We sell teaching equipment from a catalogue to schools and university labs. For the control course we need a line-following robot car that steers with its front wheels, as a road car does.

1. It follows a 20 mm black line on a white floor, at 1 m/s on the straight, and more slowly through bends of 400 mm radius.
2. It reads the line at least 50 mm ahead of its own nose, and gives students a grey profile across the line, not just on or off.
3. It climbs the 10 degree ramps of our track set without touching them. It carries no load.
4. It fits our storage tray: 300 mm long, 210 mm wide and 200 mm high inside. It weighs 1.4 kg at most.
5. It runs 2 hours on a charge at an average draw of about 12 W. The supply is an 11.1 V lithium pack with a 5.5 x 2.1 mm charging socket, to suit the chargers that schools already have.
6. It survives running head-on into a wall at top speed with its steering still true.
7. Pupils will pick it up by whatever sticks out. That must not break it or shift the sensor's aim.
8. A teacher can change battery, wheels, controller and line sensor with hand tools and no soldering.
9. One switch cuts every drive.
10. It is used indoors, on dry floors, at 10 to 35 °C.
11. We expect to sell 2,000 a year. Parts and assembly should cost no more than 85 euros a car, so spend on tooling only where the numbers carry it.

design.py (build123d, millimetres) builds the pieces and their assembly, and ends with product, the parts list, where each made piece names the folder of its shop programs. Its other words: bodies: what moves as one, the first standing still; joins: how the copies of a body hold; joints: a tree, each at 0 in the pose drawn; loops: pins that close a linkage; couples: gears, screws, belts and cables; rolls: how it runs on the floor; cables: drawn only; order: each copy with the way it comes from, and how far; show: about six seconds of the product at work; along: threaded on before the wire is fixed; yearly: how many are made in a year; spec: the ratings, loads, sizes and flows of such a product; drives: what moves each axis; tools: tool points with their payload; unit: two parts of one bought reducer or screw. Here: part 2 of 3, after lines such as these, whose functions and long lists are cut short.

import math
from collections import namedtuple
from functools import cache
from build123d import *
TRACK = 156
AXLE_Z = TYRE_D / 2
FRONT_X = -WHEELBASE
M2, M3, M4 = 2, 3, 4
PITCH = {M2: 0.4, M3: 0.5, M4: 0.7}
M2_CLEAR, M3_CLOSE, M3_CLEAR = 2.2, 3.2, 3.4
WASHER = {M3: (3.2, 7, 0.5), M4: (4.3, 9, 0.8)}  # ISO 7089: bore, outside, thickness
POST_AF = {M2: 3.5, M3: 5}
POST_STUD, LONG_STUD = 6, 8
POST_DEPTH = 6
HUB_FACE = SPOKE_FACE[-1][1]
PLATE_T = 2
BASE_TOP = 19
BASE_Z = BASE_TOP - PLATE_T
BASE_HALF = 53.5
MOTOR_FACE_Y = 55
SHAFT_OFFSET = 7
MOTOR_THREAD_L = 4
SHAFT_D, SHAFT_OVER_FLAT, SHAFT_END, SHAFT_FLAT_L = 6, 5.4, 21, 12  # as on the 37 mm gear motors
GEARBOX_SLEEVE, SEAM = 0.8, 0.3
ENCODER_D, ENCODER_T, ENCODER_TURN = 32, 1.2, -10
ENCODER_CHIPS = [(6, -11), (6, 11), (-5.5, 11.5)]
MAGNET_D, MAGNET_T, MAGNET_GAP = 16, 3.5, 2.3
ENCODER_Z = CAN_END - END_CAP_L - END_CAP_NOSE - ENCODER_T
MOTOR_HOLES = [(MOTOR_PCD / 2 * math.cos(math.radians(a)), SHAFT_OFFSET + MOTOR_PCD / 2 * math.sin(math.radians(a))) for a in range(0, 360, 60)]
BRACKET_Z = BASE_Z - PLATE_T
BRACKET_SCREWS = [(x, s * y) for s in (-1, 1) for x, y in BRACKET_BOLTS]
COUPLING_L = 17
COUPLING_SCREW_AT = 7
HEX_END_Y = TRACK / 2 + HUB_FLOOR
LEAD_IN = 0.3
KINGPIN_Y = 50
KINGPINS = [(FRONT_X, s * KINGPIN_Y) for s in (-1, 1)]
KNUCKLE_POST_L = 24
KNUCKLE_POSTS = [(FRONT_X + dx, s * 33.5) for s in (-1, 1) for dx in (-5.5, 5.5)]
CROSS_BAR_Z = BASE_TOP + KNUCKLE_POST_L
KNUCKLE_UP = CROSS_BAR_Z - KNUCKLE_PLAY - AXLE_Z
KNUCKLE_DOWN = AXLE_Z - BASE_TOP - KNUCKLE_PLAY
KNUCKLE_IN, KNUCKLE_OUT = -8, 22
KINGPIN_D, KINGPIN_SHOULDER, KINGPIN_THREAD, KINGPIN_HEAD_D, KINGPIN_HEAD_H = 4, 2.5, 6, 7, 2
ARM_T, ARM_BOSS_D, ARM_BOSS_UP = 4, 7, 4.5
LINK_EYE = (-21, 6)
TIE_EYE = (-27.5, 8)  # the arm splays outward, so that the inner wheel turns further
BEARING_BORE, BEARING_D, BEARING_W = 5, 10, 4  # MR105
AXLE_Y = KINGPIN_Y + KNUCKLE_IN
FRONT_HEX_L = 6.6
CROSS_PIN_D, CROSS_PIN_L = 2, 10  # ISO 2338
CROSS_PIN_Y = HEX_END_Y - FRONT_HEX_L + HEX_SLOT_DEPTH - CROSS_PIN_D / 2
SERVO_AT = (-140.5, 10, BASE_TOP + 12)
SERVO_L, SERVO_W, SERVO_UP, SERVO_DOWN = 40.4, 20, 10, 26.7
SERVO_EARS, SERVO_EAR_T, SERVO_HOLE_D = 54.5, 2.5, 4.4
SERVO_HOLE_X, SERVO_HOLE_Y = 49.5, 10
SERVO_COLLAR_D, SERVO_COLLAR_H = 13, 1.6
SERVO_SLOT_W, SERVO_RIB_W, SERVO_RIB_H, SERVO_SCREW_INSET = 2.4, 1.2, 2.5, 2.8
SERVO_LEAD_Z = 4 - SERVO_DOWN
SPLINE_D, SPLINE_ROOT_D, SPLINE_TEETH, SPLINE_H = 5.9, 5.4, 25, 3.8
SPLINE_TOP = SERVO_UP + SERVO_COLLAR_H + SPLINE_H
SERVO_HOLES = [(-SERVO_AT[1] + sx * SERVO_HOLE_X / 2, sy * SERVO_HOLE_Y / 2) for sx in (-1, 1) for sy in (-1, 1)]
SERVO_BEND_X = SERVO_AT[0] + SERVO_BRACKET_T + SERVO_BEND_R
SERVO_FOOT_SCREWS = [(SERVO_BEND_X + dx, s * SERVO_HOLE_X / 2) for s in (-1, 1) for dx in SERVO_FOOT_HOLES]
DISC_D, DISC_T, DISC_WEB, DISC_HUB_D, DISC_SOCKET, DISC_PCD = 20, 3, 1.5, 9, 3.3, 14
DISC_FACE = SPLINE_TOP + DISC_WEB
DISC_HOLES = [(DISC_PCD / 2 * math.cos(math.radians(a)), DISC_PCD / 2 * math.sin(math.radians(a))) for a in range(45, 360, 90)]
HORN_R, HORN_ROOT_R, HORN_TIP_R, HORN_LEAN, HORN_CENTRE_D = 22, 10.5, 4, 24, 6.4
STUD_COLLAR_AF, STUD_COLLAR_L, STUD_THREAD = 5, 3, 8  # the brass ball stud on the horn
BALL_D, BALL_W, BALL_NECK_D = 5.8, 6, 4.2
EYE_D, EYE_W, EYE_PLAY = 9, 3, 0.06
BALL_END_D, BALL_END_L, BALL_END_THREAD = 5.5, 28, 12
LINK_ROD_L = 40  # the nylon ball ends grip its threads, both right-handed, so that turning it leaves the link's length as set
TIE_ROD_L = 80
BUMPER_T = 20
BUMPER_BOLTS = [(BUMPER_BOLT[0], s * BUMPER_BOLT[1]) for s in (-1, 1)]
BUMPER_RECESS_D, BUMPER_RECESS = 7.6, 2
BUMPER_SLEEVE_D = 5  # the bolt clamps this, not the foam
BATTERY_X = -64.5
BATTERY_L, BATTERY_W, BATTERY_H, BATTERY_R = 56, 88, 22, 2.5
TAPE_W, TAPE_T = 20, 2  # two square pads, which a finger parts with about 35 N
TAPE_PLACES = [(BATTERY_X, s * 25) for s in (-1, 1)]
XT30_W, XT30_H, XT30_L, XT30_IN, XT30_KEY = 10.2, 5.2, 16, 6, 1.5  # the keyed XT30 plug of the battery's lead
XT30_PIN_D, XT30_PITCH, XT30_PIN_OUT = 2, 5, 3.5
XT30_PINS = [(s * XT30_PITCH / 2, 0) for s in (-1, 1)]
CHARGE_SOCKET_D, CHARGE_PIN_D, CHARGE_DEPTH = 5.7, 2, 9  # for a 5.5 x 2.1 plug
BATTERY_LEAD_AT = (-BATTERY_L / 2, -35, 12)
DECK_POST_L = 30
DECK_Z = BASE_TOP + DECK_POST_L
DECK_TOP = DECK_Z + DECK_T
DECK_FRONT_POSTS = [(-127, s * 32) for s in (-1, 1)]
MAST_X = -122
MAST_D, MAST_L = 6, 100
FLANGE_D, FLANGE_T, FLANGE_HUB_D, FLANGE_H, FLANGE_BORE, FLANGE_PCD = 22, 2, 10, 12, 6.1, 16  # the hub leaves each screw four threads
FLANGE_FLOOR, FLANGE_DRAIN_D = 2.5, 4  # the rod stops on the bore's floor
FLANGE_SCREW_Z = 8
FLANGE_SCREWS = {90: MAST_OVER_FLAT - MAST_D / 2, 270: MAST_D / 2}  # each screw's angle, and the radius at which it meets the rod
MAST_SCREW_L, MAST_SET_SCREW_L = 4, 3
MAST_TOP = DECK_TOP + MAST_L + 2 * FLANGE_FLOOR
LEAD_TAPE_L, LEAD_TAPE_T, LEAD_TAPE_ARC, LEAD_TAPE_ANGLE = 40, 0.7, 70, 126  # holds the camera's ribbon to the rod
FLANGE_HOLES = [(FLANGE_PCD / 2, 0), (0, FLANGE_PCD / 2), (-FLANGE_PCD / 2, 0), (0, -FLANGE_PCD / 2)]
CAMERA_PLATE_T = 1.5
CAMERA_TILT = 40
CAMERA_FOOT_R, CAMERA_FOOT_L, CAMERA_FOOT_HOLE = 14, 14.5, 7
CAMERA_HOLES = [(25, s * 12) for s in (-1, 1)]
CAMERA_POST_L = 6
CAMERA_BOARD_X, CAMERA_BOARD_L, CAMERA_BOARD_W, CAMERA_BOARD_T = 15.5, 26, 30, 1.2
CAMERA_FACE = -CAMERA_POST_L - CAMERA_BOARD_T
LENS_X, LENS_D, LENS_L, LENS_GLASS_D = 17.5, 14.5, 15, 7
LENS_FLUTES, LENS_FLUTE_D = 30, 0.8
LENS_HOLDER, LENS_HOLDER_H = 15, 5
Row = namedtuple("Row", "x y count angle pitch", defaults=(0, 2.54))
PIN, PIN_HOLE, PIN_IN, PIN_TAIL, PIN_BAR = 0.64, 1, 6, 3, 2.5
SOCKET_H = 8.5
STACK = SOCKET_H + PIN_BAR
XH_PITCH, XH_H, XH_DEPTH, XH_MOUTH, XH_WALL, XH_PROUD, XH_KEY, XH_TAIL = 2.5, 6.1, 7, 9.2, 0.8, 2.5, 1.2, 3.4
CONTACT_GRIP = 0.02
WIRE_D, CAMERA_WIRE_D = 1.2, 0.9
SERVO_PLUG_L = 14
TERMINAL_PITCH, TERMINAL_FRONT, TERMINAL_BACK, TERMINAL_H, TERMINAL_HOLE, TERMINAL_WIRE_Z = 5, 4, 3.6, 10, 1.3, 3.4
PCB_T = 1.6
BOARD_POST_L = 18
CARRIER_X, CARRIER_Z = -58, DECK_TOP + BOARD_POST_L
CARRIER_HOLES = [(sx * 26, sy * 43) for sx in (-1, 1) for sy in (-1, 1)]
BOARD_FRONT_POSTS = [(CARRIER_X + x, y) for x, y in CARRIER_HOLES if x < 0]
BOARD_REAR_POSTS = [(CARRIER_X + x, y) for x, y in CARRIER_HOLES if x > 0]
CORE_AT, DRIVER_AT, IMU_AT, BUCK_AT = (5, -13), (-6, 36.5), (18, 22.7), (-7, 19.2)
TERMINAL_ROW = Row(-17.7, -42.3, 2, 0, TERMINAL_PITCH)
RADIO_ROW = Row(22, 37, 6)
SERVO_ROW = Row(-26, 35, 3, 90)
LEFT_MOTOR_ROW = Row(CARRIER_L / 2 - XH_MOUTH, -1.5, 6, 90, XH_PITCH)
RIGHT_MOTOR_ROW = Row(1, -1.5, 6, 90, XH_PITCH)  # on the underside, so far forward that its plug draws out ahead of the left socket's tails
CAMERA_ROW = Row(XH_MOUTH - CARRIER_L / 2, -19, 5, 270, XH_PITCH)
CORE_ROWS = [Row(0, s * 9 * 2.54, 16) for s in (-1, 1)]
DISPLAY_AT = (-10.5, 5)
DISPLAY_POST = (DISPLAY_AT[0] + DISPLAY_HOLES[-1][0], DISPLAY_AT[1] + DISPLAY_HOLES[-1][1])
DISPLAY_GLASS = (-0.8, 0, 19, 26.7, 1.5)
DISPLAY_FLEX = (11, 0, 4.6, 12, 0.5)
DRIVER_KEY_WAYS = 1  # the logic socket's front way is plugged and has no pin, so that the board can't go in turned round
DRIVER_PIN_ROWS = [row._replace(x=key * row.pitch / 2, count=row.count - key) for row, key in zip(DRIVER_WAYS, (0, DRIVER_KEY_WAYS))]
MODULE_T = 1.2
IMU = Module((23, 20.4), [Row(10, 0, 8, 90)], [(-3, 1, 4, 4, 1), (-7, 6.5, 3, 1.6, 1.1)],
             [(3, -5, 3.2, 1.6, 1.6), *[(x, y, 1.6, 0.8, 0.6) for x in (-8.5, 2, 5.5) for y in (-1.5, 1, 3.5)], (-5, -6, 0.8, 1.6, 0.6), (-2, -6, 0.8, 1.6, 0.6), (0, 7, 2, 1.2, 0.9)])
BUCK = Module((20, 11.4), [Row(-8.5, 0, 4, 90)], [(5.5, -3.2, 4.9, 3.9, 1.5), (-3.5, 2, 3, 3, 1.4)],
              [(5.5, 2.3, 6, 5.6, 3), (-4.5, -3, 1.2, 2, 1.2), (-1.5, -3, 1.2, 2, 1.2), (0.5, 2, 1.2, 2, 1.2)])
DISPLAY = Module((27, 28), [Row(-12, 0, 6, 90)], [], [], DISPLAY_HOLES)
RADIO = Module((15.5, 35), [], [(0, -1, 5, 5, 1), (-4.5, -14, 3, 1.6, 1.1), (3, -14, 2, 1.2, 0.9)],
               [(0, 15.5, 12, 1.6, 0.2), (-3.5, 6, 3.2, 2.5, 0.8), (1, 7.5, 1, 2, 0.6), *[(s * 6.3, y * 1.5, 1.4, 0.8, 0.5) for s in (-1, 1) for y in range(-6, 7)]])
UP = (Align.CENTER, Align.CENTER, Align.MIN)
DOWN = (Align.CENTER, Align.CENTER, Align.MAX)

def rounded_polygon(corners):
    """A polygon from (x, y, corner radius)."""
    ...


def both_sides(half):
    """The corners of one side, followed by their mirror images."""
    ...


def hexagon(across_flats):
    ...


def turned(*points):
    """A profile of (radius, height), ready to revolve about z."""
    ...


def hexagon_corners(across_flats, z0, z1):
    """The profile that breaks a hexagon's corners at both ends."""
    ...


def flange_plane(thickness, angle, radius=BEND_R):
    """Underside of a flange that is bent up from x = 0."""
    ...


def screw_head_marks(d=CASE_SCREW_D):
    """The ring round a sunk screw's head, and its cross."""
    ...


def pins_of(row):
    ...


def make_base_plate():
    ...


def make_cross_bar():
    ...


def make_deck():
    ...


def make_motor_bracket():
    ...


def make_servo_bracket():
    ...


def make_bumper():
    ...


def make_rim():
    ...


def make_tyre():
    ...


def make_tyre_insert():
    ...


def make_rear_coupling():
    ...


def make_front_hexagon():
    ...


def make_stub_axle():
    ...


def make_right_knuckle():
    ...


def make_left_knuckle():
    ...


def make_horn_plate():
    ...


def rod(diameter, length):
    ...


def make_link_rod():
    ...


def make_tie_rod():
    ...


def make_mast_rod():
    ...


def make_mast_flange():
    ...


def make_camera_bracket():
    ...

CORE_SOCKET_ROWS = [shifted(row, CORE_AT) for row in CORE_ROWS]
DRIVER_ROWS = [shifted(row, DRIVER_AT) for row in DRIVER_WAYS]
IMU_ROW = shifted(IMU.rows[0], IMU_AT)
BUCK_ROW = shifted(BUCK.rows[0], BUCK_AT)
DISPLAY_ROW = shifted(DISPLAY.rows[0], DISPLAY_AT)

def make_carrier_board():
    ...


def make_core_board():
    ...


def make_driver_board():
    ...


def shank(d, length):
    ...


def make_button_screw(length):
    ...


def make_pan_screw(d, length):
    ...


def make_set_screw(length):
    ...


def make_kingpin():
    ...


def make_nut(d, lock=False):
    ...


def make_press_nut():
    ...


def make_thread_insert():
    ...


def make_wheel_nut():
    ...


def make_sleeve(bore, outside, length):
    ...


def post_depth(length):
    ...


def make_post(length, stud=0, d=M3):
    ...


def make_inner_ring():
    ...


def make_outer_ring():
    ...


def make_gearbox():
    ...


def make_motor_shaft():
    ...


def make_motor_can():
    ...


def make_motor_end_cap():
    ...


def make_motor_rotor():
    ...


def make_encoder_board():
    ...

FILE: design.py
def make_hall_sensors():
    with BuildPart() as sensors:
        with Locations((0, 0, ENCODER_Z)):
            with PolarLocations(MAGNET_D / 2 + 1.5, 2, start_angle=-45, angular_range=180):
                Box(1.5, 4, MAGNET_GAP + MAGNET_T - 1, align=DOWN)
            with Locations(*ENCODER_CHIPS):  # their capacitors and resistor
                Box(2, 1.2, 0.8, align=DOWN)
    return sensors.part


def make_motor_tags():
    with BuildPart() as tags:
        with Locations((0, 12, ENCODER_Z), (0, -12, ENCODER_Z)):
            Box(4, 2.2, 1.6, align=DOWN)
        fillet(tags.edges().group_by(Axis.Z)[0], 0.8)
    return tags.part


def spline():
    corners = [((SPLINE_D if k % 2 else SPLINE_ROOT_D) / 2, k * math.pi / SPLINE_TEETH) for k in range(2 * SPLINE_TEETH)]
    return rounded_polygon([(r * math.cos(a), r * math.sin(a), 0) for r, a in corners])


def make_servo_case():
    middle = -SERVO_AT[1]
    with BuildPart() as case:
        with Locations((middle, 0, SERVO_UP)):
            Box(SERVO_L, SERVO_W, SERVO_UP + SERVO_DOWN, align=DOWN)
        fillet(case.edges().filter_by(Axis.Z), 1)
        for z in (-2.5, 6 - SERVO_DOWN):  # seams between lid, middle and floor
            with BuildSketch(Plane.XY.offset(z)):
                with Locations((middle, 0)):
                    Rectangle(SERVO_L + 1, SERVO_W + 1)
                    RectangleRounded(SERVO_L - 0.5, SERVO_W - 0.5, 0.75, mode=Mode.SUBTRACT)
            extrude(amount=0.3, mode=Mode.SUBTRACT)
        with BuildSketch():
            with Locations((middle, 0)):
                RectangleRounded(SERVO_EARS, SERVO_W - 1, 1.5)
            with Locations(*SERVO_HOLES):
                Circle(SERVO_HOLE_D / 2, mode=Mode.SUBTRACT)
            with Locations((middle, 0)):  # the holes are open to the ears' ends
                with GridLocations(SERVO_EARS, SERVO_HOLE_Y, 2, 2):
                    Rectangle(SERVO_EARS - SERVO_HOLE_X, SERVO_SLOT_W, mode=Mode.SUBTRACT)
        extrude(amount=SERVO_EAR_T)
        with BuildSketch(Plane.XZ):  # a rib on each ear
            with Locations((middle, SERVO_EAR_T)):
                Polygon((-SERVO_EARS / 2, 0), (SERVO_EARS / 2, 0), (SERVO_L / 2, SERVO_RIB_H), (-SERVO_L / 2, SERVO_RIB_H), align=None)
        extrude(amount=SERVO_RIB_W / 2, both=True)
        with BuildSketch(Pos(middle, 0, -SERVO_DOWN)):
            with GridLocations(SERVO_L - 2 * SERVO_SCREW_INSET, SERVO_W - 2 * SERVO_SCREW_INSET, 2, 2):
                add(screw_head_marks())
        extrude(amount=2 * SEAM, mode=Mode.SUBTRACT)
        with Locations((0, 0, SERVO_UP)):
            Cylinder(SERVO_COLLAR_D / 2, SERVO_COLLAR_H, align=UP)
            with Locations((-8, 0)):
                Cylinder(5, SERVO_COLLAR_H, align=UP)
        with Locations((0, 0, SERVO_UP + SERVO_COLLAR_H)):
            Hole(SPLINE_D / 2 + 0.05, 6)
        with Locations((middle + SERVO_L / 2, 0, SERVO_LEAD_Z)):
            Box(4, 6, 3.4)  # the lead's grommet
    return case.part


def make_servo_output():
    with BuildPart() as output:
        with Locations((0, 0, SPLINE_TOP - SPLINE_H)):
            Cylinder(SPLINE_D / 2, 5.9, align=DOWN)
        extrude(Pos(0, 0, SPLINE_TOP) * spline(), amount=-SPLINE_H)
        with Locations((0, 0, SPLINE_TOP)):
            Cylinder(M3 / 2, POST_DEPTH, align=DOWN, mode=Mode.SUBTRACT)
    return output.part


def make_disc_horn():
    with BuildPart() as disc:
        with Locations((0, 0, DISC_FACE)):
            Cylinder(DISC_D / 2, DISC_T, align=DOWN)
            Cylinder(DISC_HUB_D / 2, DISC_WEB + DISC_SOCKET, align=DOWN)
            Hole(M3_CLOSE / 2)
            with Locations(*DISC_HOLES):
                Hole(M3 / 2)
        extrude(Pos(0, 0, SPLINE_TOP) * spline(), amount=-DISC_SOCKET, mode=Mode.SUBTRACT)
    return disc.part


def make_ball_end():
    r = BALL_END_D / 2
    with BuildPart() as end:
        Cylinder(EYE_D / 2, EYE_W)
        stem = turned((0, 3.5), (EYE_W / 2 - 0.1, 3.5), (EYE_W / 2 + 0.3, 5.5), (r, 11), (r, BALL_END_L - 3), (r - 0.5, BALL_END_L), (M3 / 2, BALL_END_L),
                      (M3 / 2, BALL_END_L - BALL_END_THREAD), (0, BALL_END_L - BALL_END_THREAD))
        revolve(Rot(0, 90, 0) * stem, axis=Axis.X)
        Sphere(BALL_D / 2 + EYE_PLAY, mode=Mode.SUBTRACT)
    return end.part


def make_ball():
    with BuildPart() as ball:
        Sphere(BALL_D / 2)
        Cylinder(BALL_NECK_D / 2, BALL_W)
        Hole(M3 / 2 + 0.05)
    return ball.part


def make_ball_stud():
    """The origin is the middle of the face that bears on the horn plate."""
    with BuildPart() as stud:
        extrude(hexagon(STUD_COLLAR_AF), amount=STUD_COLLAR_L)
        revolve(hexagon_corners(STUD_COLLAR_AF, 0, STUD_COLLAR_L), axis=Axis.Z, mode=Mode.INTERSECT)
        with Locations((0, 0, STUD_COLLAR_L + BALL_W / 2)):
            Sphere(BALL_D / 2)
            Cylinder(BALL_NECK_D / 2, BALL_W / 2, align=DOWN)
        revolve(shank(M3, STUD_THREAD), axis=Axis.Z)
    return stud.part


BATTERY_SOCKET = Plane(origin=BATTERY_LEAD_AT, x_dir=(0, 0, -1), z_dir=(-1, 0, 0))  # z points out of the pack; the key lies below, so the upper pole is plus


def xt30_section(grip=0):
    """Two bevelled corners key it; on an XT30 they mark minus, and the square side is plus."""
    w, h = XT30_W / 2, (XT30_H + grip) / 2
    return rounded_polygon(both_sides([(-w, h, 0), (w - XT30_KEY, h, 0), (w, h - XT30_KEY, 0)]))


def make_battery_plug():
    with BuildPart() as plug:
        extrude(Pos(0, 0, -XT30_IN) * xt30_section(CONTACT_GRIP), amount=XT30_L)
        chamfer(plug.edges().group_by(Axis.Z)[0], LEAD_IN)
        with Locations(*XT30_PINS):
            Hole(XT30_PIN_D / 2)
    return plug.part


def make_battery():
    with BuildPart() as pack:
        Box(BATTERY_L, BATTERY_W, BATTERY_H, align=UP)
        fillet(pack.edges().filter_by(Axis.Z), BATTERY_R)
        fillet(pack.edges().group_by(Axis.Z)[-1] + pack.edges().group_by(Axis.Z)[0], 1)
        extrude(BATTERY_SOCKET * xt30_section(), amount=-XT30_IN, mode=Mode.SUBTRACT)
        with BuildSketch(BATTERY_SOCKET):
            with Locations(*XT30_PINS):
                Circle((XT30_PIN_D - CONTACT_GRIP) / 2)
        extrude(amount=-XT30_IN - XT30_PIN_OUT - 0.5, mode=Mode.SUBTRACT)
        with Locations(Pos(0, BATTERY_W / 2, BATTERY_H / 2) * Rot(90, 0, 0)):
            Cylinder(CHARGE_SOCKET_D / 2, CHARGE_DEPTH, align=UP, mode=Mode.SUBTRACT)
            Cylinder(CHARGE_PIN_D / 2, CHARGE_DEPTH, align=UP)
    return pack.part


def make_battery_tape():
    with BuildPart() as tape:
        Box(TAPE_W, TAPE_W, TAPE_T, align=UP)
    return tape.part


# ======================================================================== bought: camera, modules and connectors

def make_lead_tape():
    r = MAST_D / 2
    with BuildPart() as tape:
        revolve(turned((r, 0), (r + LEAD_TAPE_T, 0), (r + LEAD_TAPE_T, LEAD_TAPE_L), (r, LEAD_TAPE_L)), axis=Axis.Z, revolution_arc=LEAD_TAPE_ARC)
    return tape.part


def make_camera_board():
    with BuildPart() as board:
        with BuildSketch(Plane.XY.offset(CAMERA_FACE)):
            with Locations((CAMERA_BOARD_X, 0)):
                RectangleRounded(CAMERA_BOARD_L, CAMERA_BOARD_W, 1.5)
            with Locations(*CAMERA_HOLES):
                Circle(M3_CLOSE / 2, mode=Mode.SUBTRACT)
        extrude(amount=CAMERA_BOARD_T)
    return board.part


def make_camera_lens():
    with BuildPart() as lens:
        with Locations((LENS_X, 0, CAMERA_FACE)):
            Box(LENS_HOLDER, LENS_HOLDER, LENS_HOLDER_H, align=DOWN)
            Cylinder(LENS_D / 2 - 1, LENS_L, align=DOWN)
        with Locations((LENS_X, 0, CAMERA_FACE - LENS_L)):
            Cylinder(LENS_D / 2, LENS_L / 3, align=UP)  # focusing ring
            with PolarLocations(LENS_D / 2, LENS_FLUTES):
                Cylinder(LENS_FLUTE_D / 2, LENS_L / 3, align=UP, mode=Mode.SUBTRACT)
            Cone(LENS_D / 2 - 1.5, LENS_GLASS_D / 2, 1, align=UP, mode=Mode.SUBTRACT)
            Cylinder(LENS_GLASS_D / 2, 3, align=UP, mode=Mode.SUBTRACT)
    return lens.part


def make_camera_glass():
    with BuildPart() as glass:
        with Locations((LENS_X, 0, CAMERA_FACE - LENS_L + 1)):
            Cylinder(LENS_GLASS_D / 2, 2, align=UP)
    return glass.part


def blocks(parts, z=MODULE_T):
    with BuildPart() as group:
        for x, y, length, width, height in parts:
            with Locations((x, y, z)):
                Box(length, width, height, align=UP)
    return group.part


def pin_squares(rows, size=PIN):
    with BuildSketch() as squares:
        with Locations(*[p for row in rows for p in pins_of(row)]):
            Rectangle(size, size)
    return squares.sketch


def pin_bars(rows):
    with BuildSketch() as bars:
        for row in rows:
            with Locations((row.x, row.y)):
                Rectangle(row.count * row.pitch, PIN_BAR, rotation=row.angle)
        add(pin_squares(rows), mode=Mode.SUBTRACT)
    return bars.sketch


def make_module_board(module):
    with BuildPart() as board:
        with BuildSketch():
            RectangleRounded(*module.size, 0.8)
            if module.rows:
                add(pin_squares(module.rows), mode=Mode.SUBTRACT)
            for place in module.holes:
                with Locations(place):
                    Circle(M2_CLEAR / 2, mode=Mode.SUBTRACT)
        extrude(amount=MODULE_T)
    return board.part


def make_module_chips(module):
    with BuildPart() as chips:
        extrude(pin_bars(module.rows), amount=-PIN_BAR)
        if module.chips:
            add(blocks(module.chips))
    return chips.part


def make_module_pins(module):
    with BuildPart() as pins:
        extrude(Pos(0, 0, -PIN_BAR - PIN_IN) * pin_squares(module.rows), amount=PIN_IN + PIN_BAR + MODULE_T + 1.2)
        add(blocks([*module.bright, *[(x, y, 1.5, 1.5, 0.5) for row in module.rows for x, y in pins_of(row)]]))  # with the solder
    return pins.part


RADIO_PINS = Plane(origin=(0, -RADIO.size[1] / 2, -PIN_BAR / 2), x_dir=(1, 0, 0), z_dir=(0, 1, 0))  # an angled header on its lower edge


def make_radio_chips():
    with BuildPart() as chips:
        extrude(RADIO_PINS * pin_bars([Row(0, 0, RADIO_ROW.count)]), amount=PIN_BAR)
        add(blocks(RADIO.chips))
    return chips.part


def make_radio_pins():
    with BuildPart() as pins:
        extrude(RADIO_PINS.offset(-PIN_IN) * pin_squares([Row(0, 0, RADIO_ROW.count)]), amount=PIN_IN + 2 * PIN_BAR)
        add(blocks(RADIO.bright))
    return pins.part


def make_header_bar(count):
    with BuildPart() as bar:
        extrude(pin_bars([Row(0, 0, count)]), amount=PIN_BAR)
    return bar.part


def make_header_pins(count):
    with BuildPart() as pins:
        extrude(Pos(0, 0, -PIN_TAIL) * pin_squares([Row(0, 0, count)]), amount=PIN_TAIL + PIN_BAR + PIN_IN)
    return pins.part


@cache
def make_pin_socket(count, plugged=0):
    """plugged: so many ways at its first end are shut, as a key."""
    row = Row(0, 0, count)
    open_ways = Row(plugged * row.pitch / 2, 0, count - plugged)
    with BuildPart() as socket:
        Box(count * row.pitch, PIN_BAR, SOCKET_H, align=UP)
        extrude(Pos(0, 0, SOCKET_H) * pin_squares([open_ways], PIN - CONTACT_GRIP), amount=-PIN_IN - 0.5, mode=Mode.SUBTRACT)
        extrude(pin_squares([row]), amount=-PIN_TAIL)
    return socket.part


def make_servo_plug():
    row = Row(0, 0, SERVO_ROW.count)
    with BuildPart() as plug:
        Box(row.count * row.pitch, PIN_BAR, SERVO_PLUG_L, align=UP)
        chamfer(plug.edges().filter_by(Axis.Z).group_by(Axis.Y)[0], 0.5)  # its key
        extrude(pin_squares([row], PIN - CONTACT_GRIP), amount=PIN_IN + 0.5, mode=Mode.SUBTRACT)
    return plug.part


def xh_plug_section(count, grip=0):
    """Across the plug, with its two key ribs; the pin row runs along x and the mouth looks toward -y."""
    with BuildSketch(Plane.XZ.offset(XH_MOUTH - XH_DEPTH + XH_WALL)) as section:
        with Locations((0, XH_H / 2)):
            Rectangle(count * XH_PITCH + XH_WALL + grip, XH_H - 2 * XH_WALL)
        with Locations(*[(s * (count - 1) * XH_PITCH / 2, XH_H - XH_WALL / 2) for s in (-1, 1)]):
            Rectangle(XH_KEY, XH_WALL)
    return section.sketch


@cache
def make_xh_socket(count, legs=True):
    row = Row(0, 0, count, 0, XH_PITCH)
    with BuildPart() as socket:
        with Locations((0, XH_DEPTH / 2 - XH_MOUTH)):
            Box(count * XH_PITCH + 3 * XH_WALL, XH_DEPTH, XH_H, align=UP)
        extrude(xh_plug_section(count), amount=XH_DEPTH, mode=Mode.SUBTRACT)
        if legs:
            extrude(Pos(0, 0, -XH_TAIL) * pin_squares([row]), amount=XH_TAIL + XH_H / 2)
            with Locations(*[(x, PIN / 2, XH_H / 2) for x, _ in pins_of(row)]):
                Box(PIN, XH_MOUTH - XH_DEPTH + PIN / 2, PIN, align=(Align.CENTER, Align.MAX, Align.MIN))
        else:  # its pins run down the back wall onto pads
            with Locations(*[(x, XH_DEPTH - XH_MOUTH) for x, _ in pins_of(row)]):
                Box(PIN, PIN, XH_H - 2 * XH_WALL, align=(Align.CENTER, Align.MIN, Align.MIN))
    return socket.part


@cache
def make_xh_plug(count):
    with BuildPart() as plug:
        extrude(xh_plug_section(count, CONTACT_GRIP), amount=XH_DEPTH - XH_WALL + XH_PROUD)
        with Locations((0, -XH_MOUTH - XH_PROUD, XH_H / 2)):  # the grip
            Box(count * XH_PITCH + 3 * XH_WALL, 1, XH_H - 2 * XH_WALL, align=(Align.CENTER, Align.MIN, Align.CENTER))
    return plug.part


def make_terminal_housing():
    with BuildPart() as housing:
        with BuildSketch(Plane.YZ):
            Polygon((-TERMINAL_FRONT, 0), (TERMINAL_BACK, 0), (TERMINAL_BACK, 6.4), (TERMINAL_BACK - 0.4, TERMINAL_H), (1.4 - TERMINAL_FRONT, TERMINAL_H), (-TERMINAL_FRONT, 6.4), align=None)
        extrude(amount=TERMINAL_PITCH, both=True)
        with GridLocations(TERMINAL_PITCH, 1, 2, 1):
            with Locations((0, -TERMINAL_FRONT, 1.2)):
                Box(3.8, TERMINAL_FRONT + 2.4, 4.6, align=(Align.CENTER, Align.MIN, Align.MIN), mode=Mode.SUBTRACT)
            with Locations((0, 0, 5.8)):
                Cylinder(1.8, TERMINAL_H, align=UP, mode=Mode.SUBTRACT)
            Cylinder(0.5, 1.2, align=UP, mode=Mode.SUBTRACT)
    return housing.part


def make_terminal_clamps():
    with BuildPart() as clamps:
        with GridLocations(TERMINAL_PITCH, 1, 2, 1):
            with Locations((0, 0, 1.2)):
                Box(3.8, 4.8, 4.6, align=UP)
                Cylinder(0.5, 1.2 + PIN_TAIL, align=DOWN)
            with Locations((0, -1, TERMINAL_WIRE_Z)):
                Box(2.8, 4.8, 2.8, mode=Mode.SUBTRACT)
            with Locations((0, 0, 5.8)):
                Cylinder(1.7, 3, align=UP)
            with Locations((0, 0, 8.8)):
                Box(3.6, 0.6, 1.6, mode=Mode.SUBTRACT)
    return clamps.part


# ======================================================================== places

def facing(point, z_dir, x_dir=None):
    return Location(Plane(origin=point, x_dir=x_dir, z_dir=z_dir))


def upright(points, z, turn=0):
    return [Pos(x, y, z) * Rot(0, 0, turn) for x, y in points]


def inverted(points, z, turn=0):
    return [place * Rot(180, 0, 0) for place in upright(points, z, turn)]


def on_axle(x, y):
    """Left and right, y out from the car's middle: z points outward and y up."""
    return [facing((x, s * y, AXLE_Z), (0, s, 0), (-s, 0, 0)) for s in (-1, 1)]


def on_row(board, row, under=False):
    place = board * Pos(row.x, row.y, 0 if under else PCB_T) * Rot(0, 0, row.angle)
    return place * Rot(0, 180, 0) if under else place


def point(place, x=0, y=0, z=0):
    return (place * Pos(x, y, z)).position


def way(place, x=0, y=0, z=0):
    return point(place, x, y, z) - place.position


WHEELS = [*on_axle(0, TRACK / 2), *on_axle(FRONT_X, TRACK / 2)]  # rear left, rear right, front left, front right
MOTORS = on_axle(0, MOTOR_FACE_Y)
MOTOR_AXES = [m * Pos(0, SHAFT_OFFSET, 0) for m in MOTORS]
ENCODERS = [m * Rot(0, 0, ENCODER_TURN) for m in MOTOR_AXES]
ENCODER_SOCKETS = [m * facing((XH_MOUTH - ENCODER_D / 2 - 0.5, 0, ENCODER_Z), (0, 0, -1), (0, 1, 0)) for m in ENCODERS]
BRACKETS = [Rot(0, 0, s * 90) * Pos(BASE_HALF, 0, BRACKET_Z) for s in (-1, 1)]
COUPLINGS = on_axle(0, HEX_END_Y - COUPLING_L)
BEARINGS = [on_axle(FRONT_X, KINGPIN_Y + y)[side] for side in (0, 1) for y in (KNUCKLE_IN, KNUCKLE_OUT - BEARING_W)]
BUMPER_SEAT = BASE_TOP + BUMPER_T - BUMPER_RECESS
BATTERY = Pos(BATTERY_X, 0, BASE_TOP + TAPE_T)
BATTERY_PLUG = BATTERY * Location(BATTERY_SOCKET)
KINGPIN_SEATS = upright(KINGPINS, AXLE_Z + KNUCKLE_UP) + inverted(KINGPINS, AXLE_Z - KNUCKLE_DOWN)

SERVO = facing(SERVO_AT, (-1, 0, 0), (0, 1, 0))
HORN = facing(SERVO_AT, (-1, 0, 0), (0, math.sin(math.radians(HORN_LEAN)), math.cos(math.radians(HORN_LEAN))))
HORN_PIN = HORN * Pos(HORN_R, 0, DISC_FACE)
HORN_BALL = HORN_PIN * Pos(0, 0, PLATE_T + STUD_COLLAR_L + BALL_W / 2)
LINK_BALL = Pos(FRONT_X + LINK_EYE[0], -KINGPIN_Y - LINK_EYE[1], AXLE_Z + ARM_BOSS_UP + BALL_W / 2)
TIE_BALLS = inverted([(FRONT_X + TIE_EYE[0], s * (KINGPIN_Y + TIE_EYE[1])) for s in (-1, 1)], AXLE_Z - ARM_T / 2 - BALL_W / 2)
BALLS = [HORN_BALL, LINK_BALL, *TIE_BALLS]


def ball_end_place(ball, other):
    along, bore = (other.position - ball.position).normalized(), way(ball, z=1)
    return facing(ball.position, bore - along * bore.dot(along), along)


def rod_place(ball, other, length):
    along = (other.position - ball.position).normalized()
    return facing((ball.position + other.position - along * length) / 2, along)


BALL_ENDS = [ball_end_place(BALLS[a], BALLS[b]) for a, b in ((0, 1), (1, 0), (2, 3), (3, 2))]
LINK_ROD = rod_place(HORN_BALL, LINK_BALL, LINK_ROD_L)

FLANGES = [Pos(MAST_X, 0, DECK_TOP), Pos(MAST_X, 0, MAST_TOP) * Rot(0, 180, 0)]
MAST_BOLTS = [(MAST_X + x, y) for x, y in FLANGE_HOLES]
MAST_SCREWS, MAST_SET_SCREWS = [[f * Pos(0, 0, FLANGE_SCREW_Z) * Rot(0, 0, a) * Rot(0, 90, 0) * Pos(0, 0, r + length) for a, r in FLANGE_SCREWS.items()]
                                for f, length in zip(FLANGES, (MAST_SCREW_L, MAST_SET_SCREW_L))]
CAMERA_BRACKET = Pos(MAST_X - CAMERA_FOOT_L, 0, MAST_TOP) * Rot(0, 0, 180)
CAMERA = CAMERA_BRACKET * Location(flange_plane(CAMERA_PLATE_T, CAMERA_TILT))
CAMERA_SOCKET = CAMERA * facing((LENS_X - LENS_HOLDER / 2 - XH_DEPTH - PIN - 0.2 + XH_MOUTH, 0, CAMERA_FACE), (0, 0, -1), (0, 1, 0))

CARRIER = Pos(CARRIER_X, 0, CARRIER_Z)
CORE, DRIVER_PLACE, IMU_PLACE, BUCK_PLACE = [CARRIER * Pos(*at, PCB_T + STACK) for at in (CORE_AT, DRIVER_AT, IMU_AT, BUCK_AT)]
DISPLAY_PLACE = CORE * Pos(*DISPLAY_AT, PCB_T + STACK)
RADIO_PLACE = on_row(CARRIER, RADIO_ROW) * Pos(0, 0, SOCKET_H) * Location(RADIO_PINS).inverse()
TERMINAL = on_row(CARRIER, TERMINAL_ROW)
SERVO_PLUG = on_row(CARRIER, SERVO_ROW) * Pos(0, 0, PIN_BAR)
MOTOR_SOCKETS = [on_row(CARRIER, LEFT_MOTOR_ROW), on_row(CARRIER, RIGHT_MOTOR_ROW, under=True)]
CAMERA_INLET = on_row(CARRIER, CAMERA_ROW)


if __name__ == "__main__":
    rim, tyre, insert = make_rim(), make_tyre(), make_tyre_insert()
    motor_bracket, servo_bracket, flange = make_motor_bracket(), make_servo_bracket(), make_mast_flange()
    coupling, stub_axle, front_hexagon = make_rear_coupling(), make_stub_axle(), make_front_hexagon()
    gearbox, motor_shaft, can, end_cap, rotor = make_gearbox(), make_motor_shaft(), make_motor_can(), make_motor_end_cap(), make_motor_rotor()
    encoder, sensors, tags = make_encoder_board(), make_hall_sensors(), make_motor_tags()
    kingpin, ball, ball_end, cross_pin = make_kingpin(), make_ball(), make_ball_end(), rod(CROSS_PIN_D, CROSS_PIN_L)
    inner_ring, outer_ring = make_inner_ring(), make_outer_ring()
    nut, washer = make_nut(M3), make_sleeve(*WASHER[M3])
    press_nut, thread_insert, battery_tape = make_press_nut(), make_thread_insert(), make_battery_tape()
    core_bar, core_pins = make_header_bar(CORE_ROWS[0].count), make_header_pins(CORE_ROWS[0].count)
    power_row, logic_row = DRIVER_PIN_ROWS

    assembly = Compound(children=[
        Pos(0, 0, BASE_Z) * make_base_plate(),  # Base plate-1
        *[p * make_post(KNUCKLE_POST_L) for p in upright(KNUCKLE_POSTS, BASE_TOP)],  # Knuckle post
        *[p * make_post(DECK_POST_L, LONG_STUD) for p in inverted(DECK_FRONT_POSTS, DECK_Z)],  # Front deck post
        *[p * make_post(DECK_POST_L) for p in upright(BOARD_REAR_POSTS, BASE_TOP, 30)],  # Rear deck post
        *[p * make_button_screw(6) for p in inverted(KNUCKLE_POSTS + DECK_FRONT_POSTS + BOARD_REAR_POSTS, BASE_Z)],  # Post screw
        Pos(FRONT_X, 0, CROSS_BAR_Z) * make_cross_bar(),  # Cross bar-1
        *[p * make_button_screw(6) for p in upright(KNUCKLE_POSTS, CROSS_BAR_Z + PLATE_T)],  # Cross bar screw

        Pos(0, 0, BASE_TOP) * make_bumper(),  # Bumper-1
        *[p * make_sleeve(M3_CLOSE, BUMPER_SLEEVE_D, BUMPER_T - BUMPER_RECESS) for p in upright(BUMPER_BOLTS, BASE_TOP)],  # Bumper sleeve
        *[p * washer for p in upright(BUMPER_BOLTS, BUMPER_SEAT)],  # Bumper washer
        *[p * make_pan_screw(M3, 25) for p in upright(BUMPER_BOLTS, BUMPER_SEAT + WASHER[M3][2])],  # Bumper screw
        *[p * make_nut(M3, True) for p in inverted(BUMPER_BOLTS, BASE_Z)],  # Bumper nut
        *[p * battery_tape for p in upright(TAPE_PLACES, BASE_TOP)],  # Battery tape
        BATTERY * make_battery(),  # Battery-1
        BATTERY_PLUG * make_battery_plug(),  # Battery plug-1
        *[BATTERY_PLUG * p * rod(XT30_PIN_D, XT30_L + XT30_PIN_OUT) for p in upright(XT30_PINS, -XT30_IN - XT30_PIN_OUT)],  # Battery plug pin
        Pos(0, 0, DECK_Z) * make_deck(),  # Deck-1
        *[p * nut for p in upright(DECK_FRONT_POSTS, DECK_TOP)],  # Deck nut
        *[p * make_button_screw(8) for p in inverted(BOARD_FRONT_POSTS, DECK_Z)],  # Deck screw

        *[p * motor_bracket for p in BRACKETS],  # Motor bracket
        *[p * make_button_screw(8) for p in inverted(BRACKET_SCREWS, BRACKET_Z)],  # Bracket screw
        *[p * press_nut for p in upright(BRACKET_SCREWS, BASE_TOP)],  # Bracket nut
        *[p * gearbox for p in MOTORS],  # Gearbox
        *[p * motor_shaft for p in MOTORS],  # Motor shaft
        *[p * can for p in MOTOR_AXES],  # Motor can
        *[p * end_cap for p in MOTOR_AXES],  # Motor end cap
        *[p * rotor for p in MOTOR_AXES],  # Motor rotor
        *[p * encoder for p in ENCODERS],  # Encoder board
        *[p * sensors for p in ENCODERS],  # Hall sensors
        *[p * tags for p in ENCODERS],  # Motor tags
        *[p * make_xh_socket(6, False) for p in ENCODER_SOCKETS],  # Encoder socket
        *[p * Pos(*hole, PLATE_T) * make_pan_screw(M3, 5) for p in MOTORS for hole in MOTOR_HOLES],  # Motor screw
        *[p * coupling for p in COUPLINGS],  # Rear coupling
        *[p * Pos(0, SHAFT_OVER_FLAT - SHAFT_D / 2 + 4, COUPLING_SCREW_AT) * Rot(-90, 0, 0) * make_set_screw(4) for p in COUPLINGS],  # Coupling set screw

        *[p * rim for p in WHEELS],  # Rim
        *[p * tyre for p in WHEELS],  # Tyre
        *[p * insert for p in WHEELS],  # Tyre insert
        *[p * Pos(0, 0, HUB_FACE) * make_sleeve(*WASHER[M4]) for p in WHEELS[:2]],  # Wheel washer
        *[p * Pos(0, 0, HUB_FACE + WASHER[M4][2]) * make_pan_screw(M4, 6) for p in WHEELS[:2]],  # Wheel screw
        *[p * Pos(0, 0, HUB_FACE) * make_wheel_nut() for p in WHEELS[2:]],  # Wheel nut

        Pos(*KINGPINS[0], AXLE_Z) * make_left_knuckle(),  # Left knuckle-1
        Pos(*KINGPINS[1], AXLE_Z) * make_right_knuckle(),  # Right knuckle-1
        *[p * thread_insert for p in KINGPIN_SEATS],  # Knuckle insert
        *[p * kingpin for p in KINGPIN_SEATS],  # Kingpin
        *[p * outer_ring for p in BEARINGS],  # Bearing outer ring
        *[p * inner_ring for p in BEARINGS],  # Bearing inner ring
        *[p * stub_axle for p in on_axle(FRONT_X, AXLE_Y)],  # Stub axle
        *[p * Rot(0, 90, 0) * Pos(0, 0, -CROSS_PIN_L / 2) * cross_pin for p in on_axle(FRONT_X, CROSS_PIN_Y)],  # Cross pin
        *[p * front_hexagon for p in on_axle(FRONT_X, HEX_END_Y - FRONT_HEX_L)],  # Front hexagon

        SERVO * make_servo_case(),  # Servo case-1
        HORN * make_servo_output(),  # Servo output-1
        *[p * servo_bracket for p in upright([(SERVO_BEND_X, s * SERVO_HOLE_X / 2) for s in (-1, 1)], BASE_TOP, 180)],  # Servo bracket
        *[SERVO * Pos(*hole, SERVO_EAR_T) * washer for hole in SERVO_HOLES],  # Servo washer
        *[SERVO * Pos(*hole, SERVO_EAR_T + WASHER[M3][2]) * make_button_screw(6) for hole in SERVO_HOLES],  # Servo screw
        *[p * make_button_screw(5) for p in inverted(SERVO_FOOT_SCREWS, BASE_Z)],  # Servo foot screw
        HORN * make_disc_horn(),  # Disc horn-1
        HORN * Pos(0, 0, DISC_FACE) * make_button_screw(6),  # Horn screw-1
        HORN * Pos(0, 0, DISC_FACE) * make_horn_plate(),  # Horn plate-1
        *[HORN * Pos(*hole, DISC_FACE + PLATE_T) * make_button_screw(5) for hole in DISC_HOLES],  # Horn plate screw
        HORN_PIN * Pos(0, 0, PLATE_T) * make_ball_stud(),  # Horn ball stud-1
        BALL_ENDS[0] * ball_end,  # Horn ball end-1
        HORN_PIN * Rot(180, 0, 0) * make_nut(M3, True),  # Horn nut-1
        *[p * ball for p in BALLS[1:]],  # Ball
        *[p * ball_end for p in BALL_ENDS[1:]],  # Ball end
        *[p * Pos(0, 0, BALL_W / 2) * make_button_screw(12) for p in BALLS[1:]],  # Ball screw
        LINK_ROD * make_link_rod(),  # Link rod-1
        rod_place(*TIE_BALLS, TIE_ROD_L) * make_tie_rod(),  # Tie rod-1
        *[p * Pos(BALL_END_L, 0, 0) * Rot(0, 90, 0) * nut for p in BALL_ENDS[2:]],  # Tie rod nut

        *[p * flange for p in FLANGES],  # Mast flange
        FLANGES[0] * Pos(0, 0, FLANGE_FLOOR) * make_mast_rod(),  # Mast rod-1
        FLANGES[0] * Pos(0, 0, FLANGE_FLOOR + (MAST_L - LEAD_TAPE_L) / 2) * Rot(0, 0, LEAD_TAPE_ANGLE - LEAD_TAPE_ARC / 2) * make_lead_tape(),  # Lead tape-1
        *[p * make_pan_screw(M3, MAST_SCREW_L) for p in MAST_SCREWS],  # Mast screw
        *[p * make_set_screw(MAST_SET_SCREW_L) for p in MAST_SET_SCREWS],  # Mast set screw
        *[p * make_button_screw(8) for p in upright(MAST_BOLTS, DECK_TOP + FLANGE_T) + upright(MAST_BOLTS, MAST_TOP + CAMERA_PLATE_T)],  # Flange screw
        *[Pos(MAST_X, 0, z) * Rot(180, 0, 0) * Rot(0, 0, a) * Pos(0, FLANGE_PCD / 2) * nut for z in (DECK_Z, MAST_TOP - FLANGE_T) for a in range(0, 360, 90)],  # Flange nut
        CAMERA_BRACKET * make_camera_bracket(),  # Camera bracket-1
        *[CAMERA * p * make_post(CAMERA_POST_L, POST_STUD) for p in inverted(CAMERA_HOLES, 0)],  # Camera post
        *[CAMERA * p * nut for p in upright(CAMERA_HOLES, CAMERA_PLATE_T)],  # Camera nut
        *[CAMERA * p * make_pan_screw(M3, 5) for p in inverted(CAMERA_HOLES, CAMERA_FACE)],  # Camera screw
        CAMERA * make_camera_board(),  # Camera board-1
        CAMERA * make_camera_lens(),  # Camera lens-1
        CAMERA * make_camera_glass(),  # Camera glass-1
        CAMERA_SOCKET * make_xh_socket(5, False),  # Camera socket-1

        *[p * make_post(BOARD_POST_L) for p in upright(BOARD_FRONT_POSTS, DECK_TOP)],  # Front board post
        *[p * make_post(BOARD_POST_L, POST_STUD) for p in upright(BOARD_REAR_POSTS, DECK_TOP)],  # Board post
        CARRIER * make_carrier_board(),  # Carrier board-1
        *[CARRIER * p * make_pan_screw(M3, 6) for p in upright(CARRIER_HOLES, PCB_T)],  # Board screw
        TERMINAL * make_terminal_housing(),  # Terminal housing-1
        TERMINAL * make_terminal_clamps(),  # Terminal clamps-1
        *[on_row(CARRIER, row) * make_pin_socket(row.count) for row in CORE_SOCKET_ROWS],  # Socket 16
        *[on_row(CARRIER, row) * make_pin_socket(row.count) for row in (DRIVER_ROWS[0], IMU_ROW)],  # Socket 8
        on_row(CARRIER, DRIVER_ROWS[1]) * make_pin_socket(DRIVER_ROWS[1].count, DRIVER_KEY_WAYS),  # Keyed socket-1
        *[p * make_pin_socket(6) for p in (on_row(CARRIER, RADIO_ROW), on_row(CORE, DISPLAY_ROW))],  # Socket 6
        on_row(CARRIER, BUCK_ROW) * make_pin_socket(BUCK_ROW.count),  # Socket 4-1
        on_row(CARRIER, SERVO_ROW) * make_header_bar(SERVO_ROW.count),  # Servo header bar-1
        on_row(CARRIER, SERVO_ROW) * make_header_pins(SERVO_ROW.count),  # Servo header pins-1
        SERVO_PLUG * make_servo_plug(),  # Servo plug-1
        *[p * make_xh_socket(6) for p in MOTOR_SOCKETS],  # Motor socket
        *[p * make_xh_plug(6) for p in MOTOR_SOCKETS + ENCODER_SOCKETS],  # Motor plug
        CAMERA_INLET * make_xh_socket(5),  # Camera inlet-1
        *[p * make_xh_plug(5) for p in (CAMERA_INLET, CAMERA_SOCKET)],  # Camera plug
        CORE * make_core_board(),  # Core board-1
        *[on_row(CORE, row, under=True) * core_bar for row in CORE_ROWS],  # Core header bar
        *[on_row(CORE, row, under=True) * core_pins for row in CORE_ROWS],  # Core header pins
        CORE * Pos(*DISPLAY_POST, PCB_T) * make_post(STACK, d=M2),  # Display post-1
        *[CORE * p * make_pan_screw(M2, 5) for p in inverted([DISPLAY_POST], 0) + upright([DISPLAY_POST], PCB_T + STACK + MODULE_T)],  # Display screw
        DISPLAY_PLACE * make_module_board(DISPLAY),  # Display board-1
        DISPLAY_PLACE * make_module_chips(DISPLAY),  # Display header-1
        DISPLAY_PLACE * make_module_pins(DISPLAY),  # Display pins-1
        DISPLAY_PLACE * blocks([DISPLAY_GLASS]),  # Display glass-1
        DISPLAY_PLACE * blocks([DISPLAY_FLEX]),  # Display flex-1
        DRIVER_PLACE * make_driver_board(),  # Driver board-1
        on_row(DRIVER_PLACE, power_row, under=True) * make_header_bar(power_row.count),  # Driver header bar-1
        on_row(DRIVER_PLACE, power_row, under=True) * make_header_pins(power_row.count),  # Driver pins-1
        on_row(DRIVER_PLACE, logic_row, under=True) * make_header_bar(logic_row.count),  # Logic header bar-1
        on_row(DRIVER_PLACE, logic_row, under=True) * make_header_pins(logic_row.count),  # Logic pins-1
        IMU_PLACE * make_module_board(IMU),  # IMU board-1
        IMU_PLACE * make_module_chips(IMU),  # IMU chips-1
        IMU_PLACE * make_module_pins(IMU),  # IMU pins-1
        BUCK_PLACE * make_module_board(BUCK),  # Converter board-1
        BUCK_PLACE * make_module_chips(BUCK),  # Converter chips-1
        BUCK_PLACE * make_module_pins(BUCK),  # Converter pins-1
        RADIO_PLACE * make_module_board(RADIO),  # Bluetooth board-1
        RADIO_PLACE * make_radio_chips(),  # Bluetooth chips-1
        RADIO_PLACE * make_radio_pins(),  # Bluetooth pins-1
    ])


# ======================================================================== the product

def copies(piece, *numbers):
    return [f"{piece}-{n}" for n in numbers]


def run(piece, first, last):
    return copies(piece, *range(first, last + 1))


def made(folder, material, finish):
    return {"folder": folder, "material": material, "finish": finish}


def standard(name, finish="blackened steel"):
    return {"bought": name, "finish": finish}


def unit(name, material, finish, grams, threads=()):
    return {"bought": name, "material": material, "finish": finish, "grams": grams, **({"threads": list(threads)} if threads else {})}


def thread(d, start, end, male=False):
    return {"male": male, "d": d, "pitch": PITCH[d], "from": list(start), "to": list(end)}


def post(length, stud=0, d=M3):
    depth = post_depth(length)
    lower = thread(d, (0, 0, 0), (0, 0, -stud or depth), male=bool(stud))
    name = f"male-female hexagon standoff M{d} x {length:g} + {stud}" if stud else f"hexagon standoff M{d} x {length:g}, female-female"
    grams = round(0.0085 * 0.866 * POST_AF[d] ** 2 * (length - (0 if stud else 3)), 1)
    return unit(f"{name}, {POST_AF[d]} across flats, brass", "brass", "brass", grams, [thread(d, (0, 0, length), (0, 0, length - depth)), lower])


def put(names, source=(0, 0, 1), travel=30):
    return {"put": [names] if isinstance(names, str) else names, "from": list(source), "travel": travel}


def first(names):
    return {"put": [names] if isinstance(names, str) else names}


def cable(d, finish, points, start, end):
    """A lead on the frame through points; it leaves along start and arrives along end."""
    points = [Vector(p) for p in points]
    ways = [Vector(start), *[(b - a).normalized() + (c - b).normalized() for a, b, c in zip(points, points[1:], points[2:])], Vector(end)]
    return {"d": d, "finish": finish, "through": [["frame", list(p), list(w.normalized())] for p, w in zip(points, ways)]}


def ribbon(finishes, stations, start, end, d=WIRE_D):
    """Wires side by side through stations of (middle, step from one wire to the next)."""
    return [cable(d, finish, [Vector(p) + Vector(step) * (k - (len(finishes) - 1) / 2) for p, step in stations], start, end) for k, finish in enumerate(finishes)]


def at_plug(socket, order=1):
    """The station where the wires leave a plug."""
    return point(socket, 0, -XH_MOUTH - XH_PROUD, XH_H / 2), way(socket, x=order * XH_PITCH)


def across(x, y, z, d=WIRE_D):
    return Vector(x, y, z).normalized() * (d + 0.1)


ABOVE, BELOW, FRONT, REAR, LEFT, RIGHT = (0, 0, 1), (0, 0, -1), (-1, 0, 0), (1, 0, 0), (0, -1, 0), (0, 1, 0)
OUTSIDE = {1: LEFT, 2: RIGHT}
INSIDE = {1: RIGHT, 2: LEFT}
SIDE = {1: "left", 2: "right"}

GEAR_MOTOR = "gear motor 37 mm, 12 V 4 W, spur gearbox 30:1, 366 rpm, 0.1 N m, Hall encoder 13 pulses"
SERVO_UNIT = "steering servo of the MG996R class, 40 x 20, metal gears, 25-tooth spline, 5 V, 1.03 N m"
BALL_END_UNIT = "ball link end M3, nylon, with 5.8 mm brass ball"
BALL_STUD_UNIT = "angle ball joint M3, nylon, with 5.8 mm brass ball stud"
BEARING_UNIT = "ball bearing MR105ZZ 5x10x4"
CAMERA_UNIT = "line camera module TSL1401, 128 pixels, 56 degree lens, 3.3 to 5 V"
DISPLAY_UNIT = "OLED display module 0.96 inch, 128 x 64, 3.3 V"
IMU_UNIT = "inertial sensor module MPU6050, 5 V"
BUCK_UNIT = "step-down converter module, 12 V to 5 V, 3 A"
RADIO_UNIT = "Bluetooth serial module, 5 V"
PLUG_UNIT = "XT30 plug, 2 poles, keyed, 15 A"
TERMINAL_UNIT = "screw terminal KF301-2P for circuit boards, 5 mm pitch, 15 A"
PCB_GREEN, PCB_BLUE, WHITE = "#1f7a4a plastic", "#1d4f86 plastic", "white plastic"
LEFT_RIBBON, RIGHT_RIBBON = [WHITE, "#b3a8e6 plastic"] * 3, [WHITE, "#bcd2ea plastic"] * 3
BATTERY_LOOP = [((-109.5, -31, 33.5), (0, 0, -4.6)), ((-109.5, -23, 35), (0, 0, -3.4)), ((-102.5, -19, 37), (0, 0, -2.2)), ((-95.5, -24, 39.5), (0, 0, -2)),
                ((-97, -35, 42), (1, -0.2, -1.8)), ((-100, -45, 46.5), (1.8, 0, -1))]  # the lead's slack lies inboard under the deck, clear of the left tyre at full lock
LEAD_FORK, FORK_STEP, FORK_WAY = Vector(-79, -55, 71.5), Vector(2.4, -0.6, -0.6), (0.5, 0.5, 0.7)
CAMERA_LEAD = [((-132, 10, 148), (0, 1, 0.4)), ((-127, 8, 139), (0.6, 0.8, 0)), *[((-124.5, 3.4, z), (0.8, 0.6, 0)) for z in (130, 124, 104, 84, 78)],
               ((-120, 9, 68), (0.6, 0.8, 0)), ((-110, 4, 60), (0.6, 0.8, 0)), ((-104, -10, 62), (0.7, 0.7, 0)), ((-99, -18, 72), (0.3, 1, 0))]  # down the mast's far side

MOTOR_PARTS = ["Gearbox", "Motor shaft", "Motor can", "Motor end cap", "Motor rotor", "Encoder board", "Hall sensors", "Motor tags", "Encoder socket"]
CAMERA_PARTS = ["Camera board-1", "Camera lens-1", "Camera glass-1", "Camera socket-1"]
DISPLAY_PARTS = ["Display board-1", "Display header-1", "Display pins-1", "Display glass-1", "Display flex-1"]
MODULES = {"IMU": (IMU_UNIT, PCB_GREEN), "Converter": (BUCK_UNIT, PCB_GREEN), "Bluetooth": (RADIO_UNIT, PCB_BLUE)}
CARRIER_SOCKETS = [*run("Socket 16", 1, 2), *run("Socket 8", 1, 2), "Keyed socket-1", "Socket 6-1", "Socket 4-1", "Motor socket-1", "Camera inlet-1"]
LOCKED_THREADS = [*[(f"{screw}-{n}", f"Rear coupling-{n}") for screw in ("Wheel screw", "Coupling set screw") for n in SIDE], ("Horn screw-1", "Servo output-1"),
                  *[(screw, "Disc horn-1") for screw in run("Horn plate screw", 1, 4)], *[(screw, f"Gearbox-{n}") for n in SIDE for screw in run("Motor screw", 6 * n - 5, 6 * n)],
                  *zip(run("Bracket screw", 1, 8), run("Bracket nut", 1, 8)), *zip(run("Kingpin", 1, 4), run("Knuckle insert", 1, 4))]
KNUCKLE = {1: "Left knuckle-1", 2: "Right knuckle-1"}
BALL_JOINTS = [["Horn ball end-1", "Horn ball stud-1"], *[[f"Ball end-{k}", f"Ball-{k}"] for k in (1, 2, 3)]]
BALL_END_THREADS = [thread(M3, (BALL_END_L, 0, 0), (BALL_END_L - BALL_END_THREAD, 0, 0))]


def wheel(n):
    return [f"{piece}-{n}" for piece in ("Rim", "Tyre", "Tyre insert")]


def wheel_steps(n, side):
    return [{"group": f"tyre {n}", "steps": [first(f"Tyre-{n}"), put(f"Tyre insert-{n}", OUTSIDE[side])]},
            {"group": f"wheel {n}", "steps": [first(f"Rim-{n}"), put(f"@tyre {n}", OUTSIDE[side])]},
            put(f"@wheel {n}", OUTSIDE[side], 40)]


def post_steps(posts, screws, source):
    """One hand holds each post while the other drives its screw."""
    return [step for post_copy, screw in zip(posts, screws) for step in (put(post_copy, source), put(screw, -Vector(source)))]


def knuckle_steps(n):
    """The hub slides in between base and cross bar, and is held there while its kingpins go in."""
    bearing = lambda k: [f"Bearing outer ring-{k}", f"Bearing inner ring-{k}"]
    return [{"group": f"{SIDE[n]} hub", "steps": [first(KNUCKLE[n]), put(f"Knuckle insert-{n}"), put(f"Knuckle insert-{n + 2}", BELOW),
                                                 put(bearing(2 * n - 1), INSIDE[n]), put(bearing(2 * n), OUTSIDE[n]), put(f"Stub axle-{n}", INSIDE[n], 50),
                                                 put(f"Cross pin-{n}", REAR), put(f"Front hexagon-{n}", OUTSIDE[n])]},
            put(f"@{SIDE[n]} hub", OUTSIDE[n]), put(f"Kingpin-{n}"), put(f"Kingpin-{n + 2}", BELOW)]


def drive_steps(n):
    return [{"group": f"{SIDE[n]} drive", "steps": [first(f"Motor bracket-{n}"), put([f"{part}-{n}" for part in MOTOR_PARTS], INSIDE[n], 60), put(run("Motor screw", 6 * n - 5, 6 * n), OUTSIDE[n]),
                                                   put(f"Rear coupling-{n}", OUTSIDE[n]), put(f"Coupling set screw-{n}")]},
            put(f"@{SIDE[n]} drive", OUTSIDE[n], 70), put(run("Bracket screw", 4 * n - 3, 4 * n), BELOW)]


def link_steps(name, rod_copy, ends, nuts=()):
    outward = [way(BALL_ENDS[k], x=-1) for k in ends]
    steps = [put(BALL_JOINTS[k], source) for k, source in zip(ends, outward)]
    return {"group": name, "steps": [first(rod_copy), *map(put, nuts, outward), *steps]}


product = {
    "name": "Line-following car with Ackermann steering",
    "yearly": 2000,
    "pieces": {
        "Base plate": made("base_plate", "aluminium 5052-H32", "#9a9da2 anodised aluminium"),
        "Cross bar": made("cross_bar", "aluminium 5052-H32", "aluminium"),
        "Horn plate": made("horn_plate", "aluminium 5052-H32", "aluminium"),
        "Camera bracket": made("camera_bracket", "aluminium 5052-H32", "aluminium"),
        "Motor bracket": made("motor_bracket", "steel DC01", "black paint"),
        "Servo bracket": made("servo_bracket", "steel DC01", "blackened steel"),
        "Deck": made("deck", "acrylic", "#0c0c0e plastic"),
        "Bumper": made("bumper", "foam", "#2c2c2b foam"),
        "Rim": made("rim", "ABS", "#17181b plastic"),
        "Tyre": made("tyre", "rubber NR", "black rubber"),
        "Tyre insert": made("tyre_insert", "foam", "grey foam"),
        "Left knuckle": made("left_knuckle", "PA6-GF30", "black plastic"),
        "Right knuckle": made("right_knuckle", "PA6-GF30", "black plastic"),
        "Rear coupling": made("rear_coupling", "brass C360", "brass"),
        "Front hexagon": made("front_hexagon", "aluminium 6061-T6", "aluminium"),
        "Stub axle": made("stub_axle", "free-cutting steel 11SMnPb30", "zinc steel"),
        "Link rod": made("link_rod", "stainless steel 304", "stainless steel"),
        "Tie rod": made("tie_rod", "stainless steel 304", "stainless steel"),
        "Mast rod": made("mast_rod", "stainless steel 303", "stainless steel"),
        "Mast flange": made("mast_flange", "free-cutting steel 11SMnPb30", "nickel"),
        "Carrier board": made("carrier_board", "FR4", PCB_GREEN),
        "Core board": made("core_board", "FR4", PCB_GREEN),
        "Driver board": made("driver_board", "FR4", PCB_GREEN),

        "Gearbox": unit(GEAR_MOTOR, "steel", "#d2d0d2 paint", 72, [thread(M3, (*p, 0), (*p, -MOTOR_THREAD_L)) for p in MOTOR_HOLES]),
        "Motor shaft": unit(GEAR_MOTOR, "steel", "steel", 9),
        "Motor can": unit(GEAR_MOTOR, "steel", "zinc steel", 42),
        "Motor end cap": unit(GEAR_MOTOR, "pa66", "black plastic", 3),
        "Motor rotor": unit(GEAR_MOTOR, "steel", "blackened steel", 26),
        "Encoder board": unit(GEAR_MOTOR, "FR4", PCB_GREEN, 2),
        "Hall sensors": unit(GEAR_MOTOR, "epoxy", "black plastic", 0.2),
        "Motor tags": unit(GEAR_MOTOR, "brass, tinned", "tin", 0.2),
        "Encoder socket": unit(GEAR_MOTOR, "pa66", WHITE, 0.6),
        "Servo case": unit(SERVO_UNIT, "pa6, glass-filled", "black plastic", 53.8),
        "Servo output": unit(SERVO_UNIT, "brass", "brass", 1.2, [thread(M3, (0, 0, SPLINE_TOP), (0, 0, SPLINE_TOP - POST_DEPTH))]),
        "Disc horn": unit("servo disc horn, 25 teeth, aluminium", "aluminium", "aluminium", 2.6, [thread(M3, (*p, DISC_FACE), (*p, DISC_FACE - DISC_T)) for p in DISC_HOLES]),
        "Ball end": unit(BALL_END_UNIT, "pa66", "black plastic", 0.7, BALL_END_THREADS),
        "Ball": unit(BALL_END_UNIT, "brass", "brass", 0.6),
        "Horn ball end": unit(BALL_STUD_UNIT, "pa66", "black plastic", 0.7, BALL_END_THREADS),
        "Horn ball stud": unit(BALL_STUD_UNIT, "brass", "brass", 1.9, [thread(M3, (0, 0, 0), (0, 0, -STUD_THREAD), male=True)]),
        "Bearing outer ring": unit(BEARING_UNIT, "bearing steel", "steel", 0.9),
        "Bearing inner ring": unit(BEARING_UNIT, "bearing steel", "steel", 0.4),
        "Kingpin": unit("kingpin shoulder screw 4 x 2.5, M3 x 6, hexagon socket", "steel", "blackened steel", 1, [thread(M3, (0, 0, 0), (0, 0, -KINGPIN_THREAD), male=True)]),
        "Knuckle insert": standard("INSERT M3x6", "brass"),
        "Cross pin": standard("ISO2338 2x10", "steel"),
        "Battery": unit("lithium battery pack 3S, 11.1 V, 2.6 Ah, 8 A, with protection board, thermistor, XT30 outlet and charging socket", "lithium cells in abs", "#1c1c1e plastic", 165),
        "Battery tape": unit("hook-and-loop pad, self-adhesive, low profile, 20 x 20", "fabric", "black fabric", 0.3),
        "Battery plug": unit(PLUG_UNIT, "pa66", "black plastic", 0.5),
        "Battery plug pin": unit(PLUG_UNIT, "brass", "brass", 0.3),
        "Lead tape": unit("double-sided foam tape, 4 x 40", "foam", "white foam", 0.05),

        "Camera board": unit(CAMERA_UNIT, "FR4", "#b9ad6a plastic", 2.2),
        "Camera lens": unit(CAMERA_UNIT, "abs", "black plastic", 4.3),
        "Camera glass": unit(CAMERA_UNIT, "glass", "clear", 0.2),
        "Camera socket": unit(CAMERA_UNIT, "pa66", WHITE, 0.5),
        "Display board": unit(DISPLAY_UNIT, "FR4", PCB_BLUE, 1.7),
        "Display header": unit(DISPLAY_UNIT, "pbt", "black plastic", 0.1),
        "Display pins": unit(DISPLAY_UNIT, "brass, tinned", "tin", 0.3),
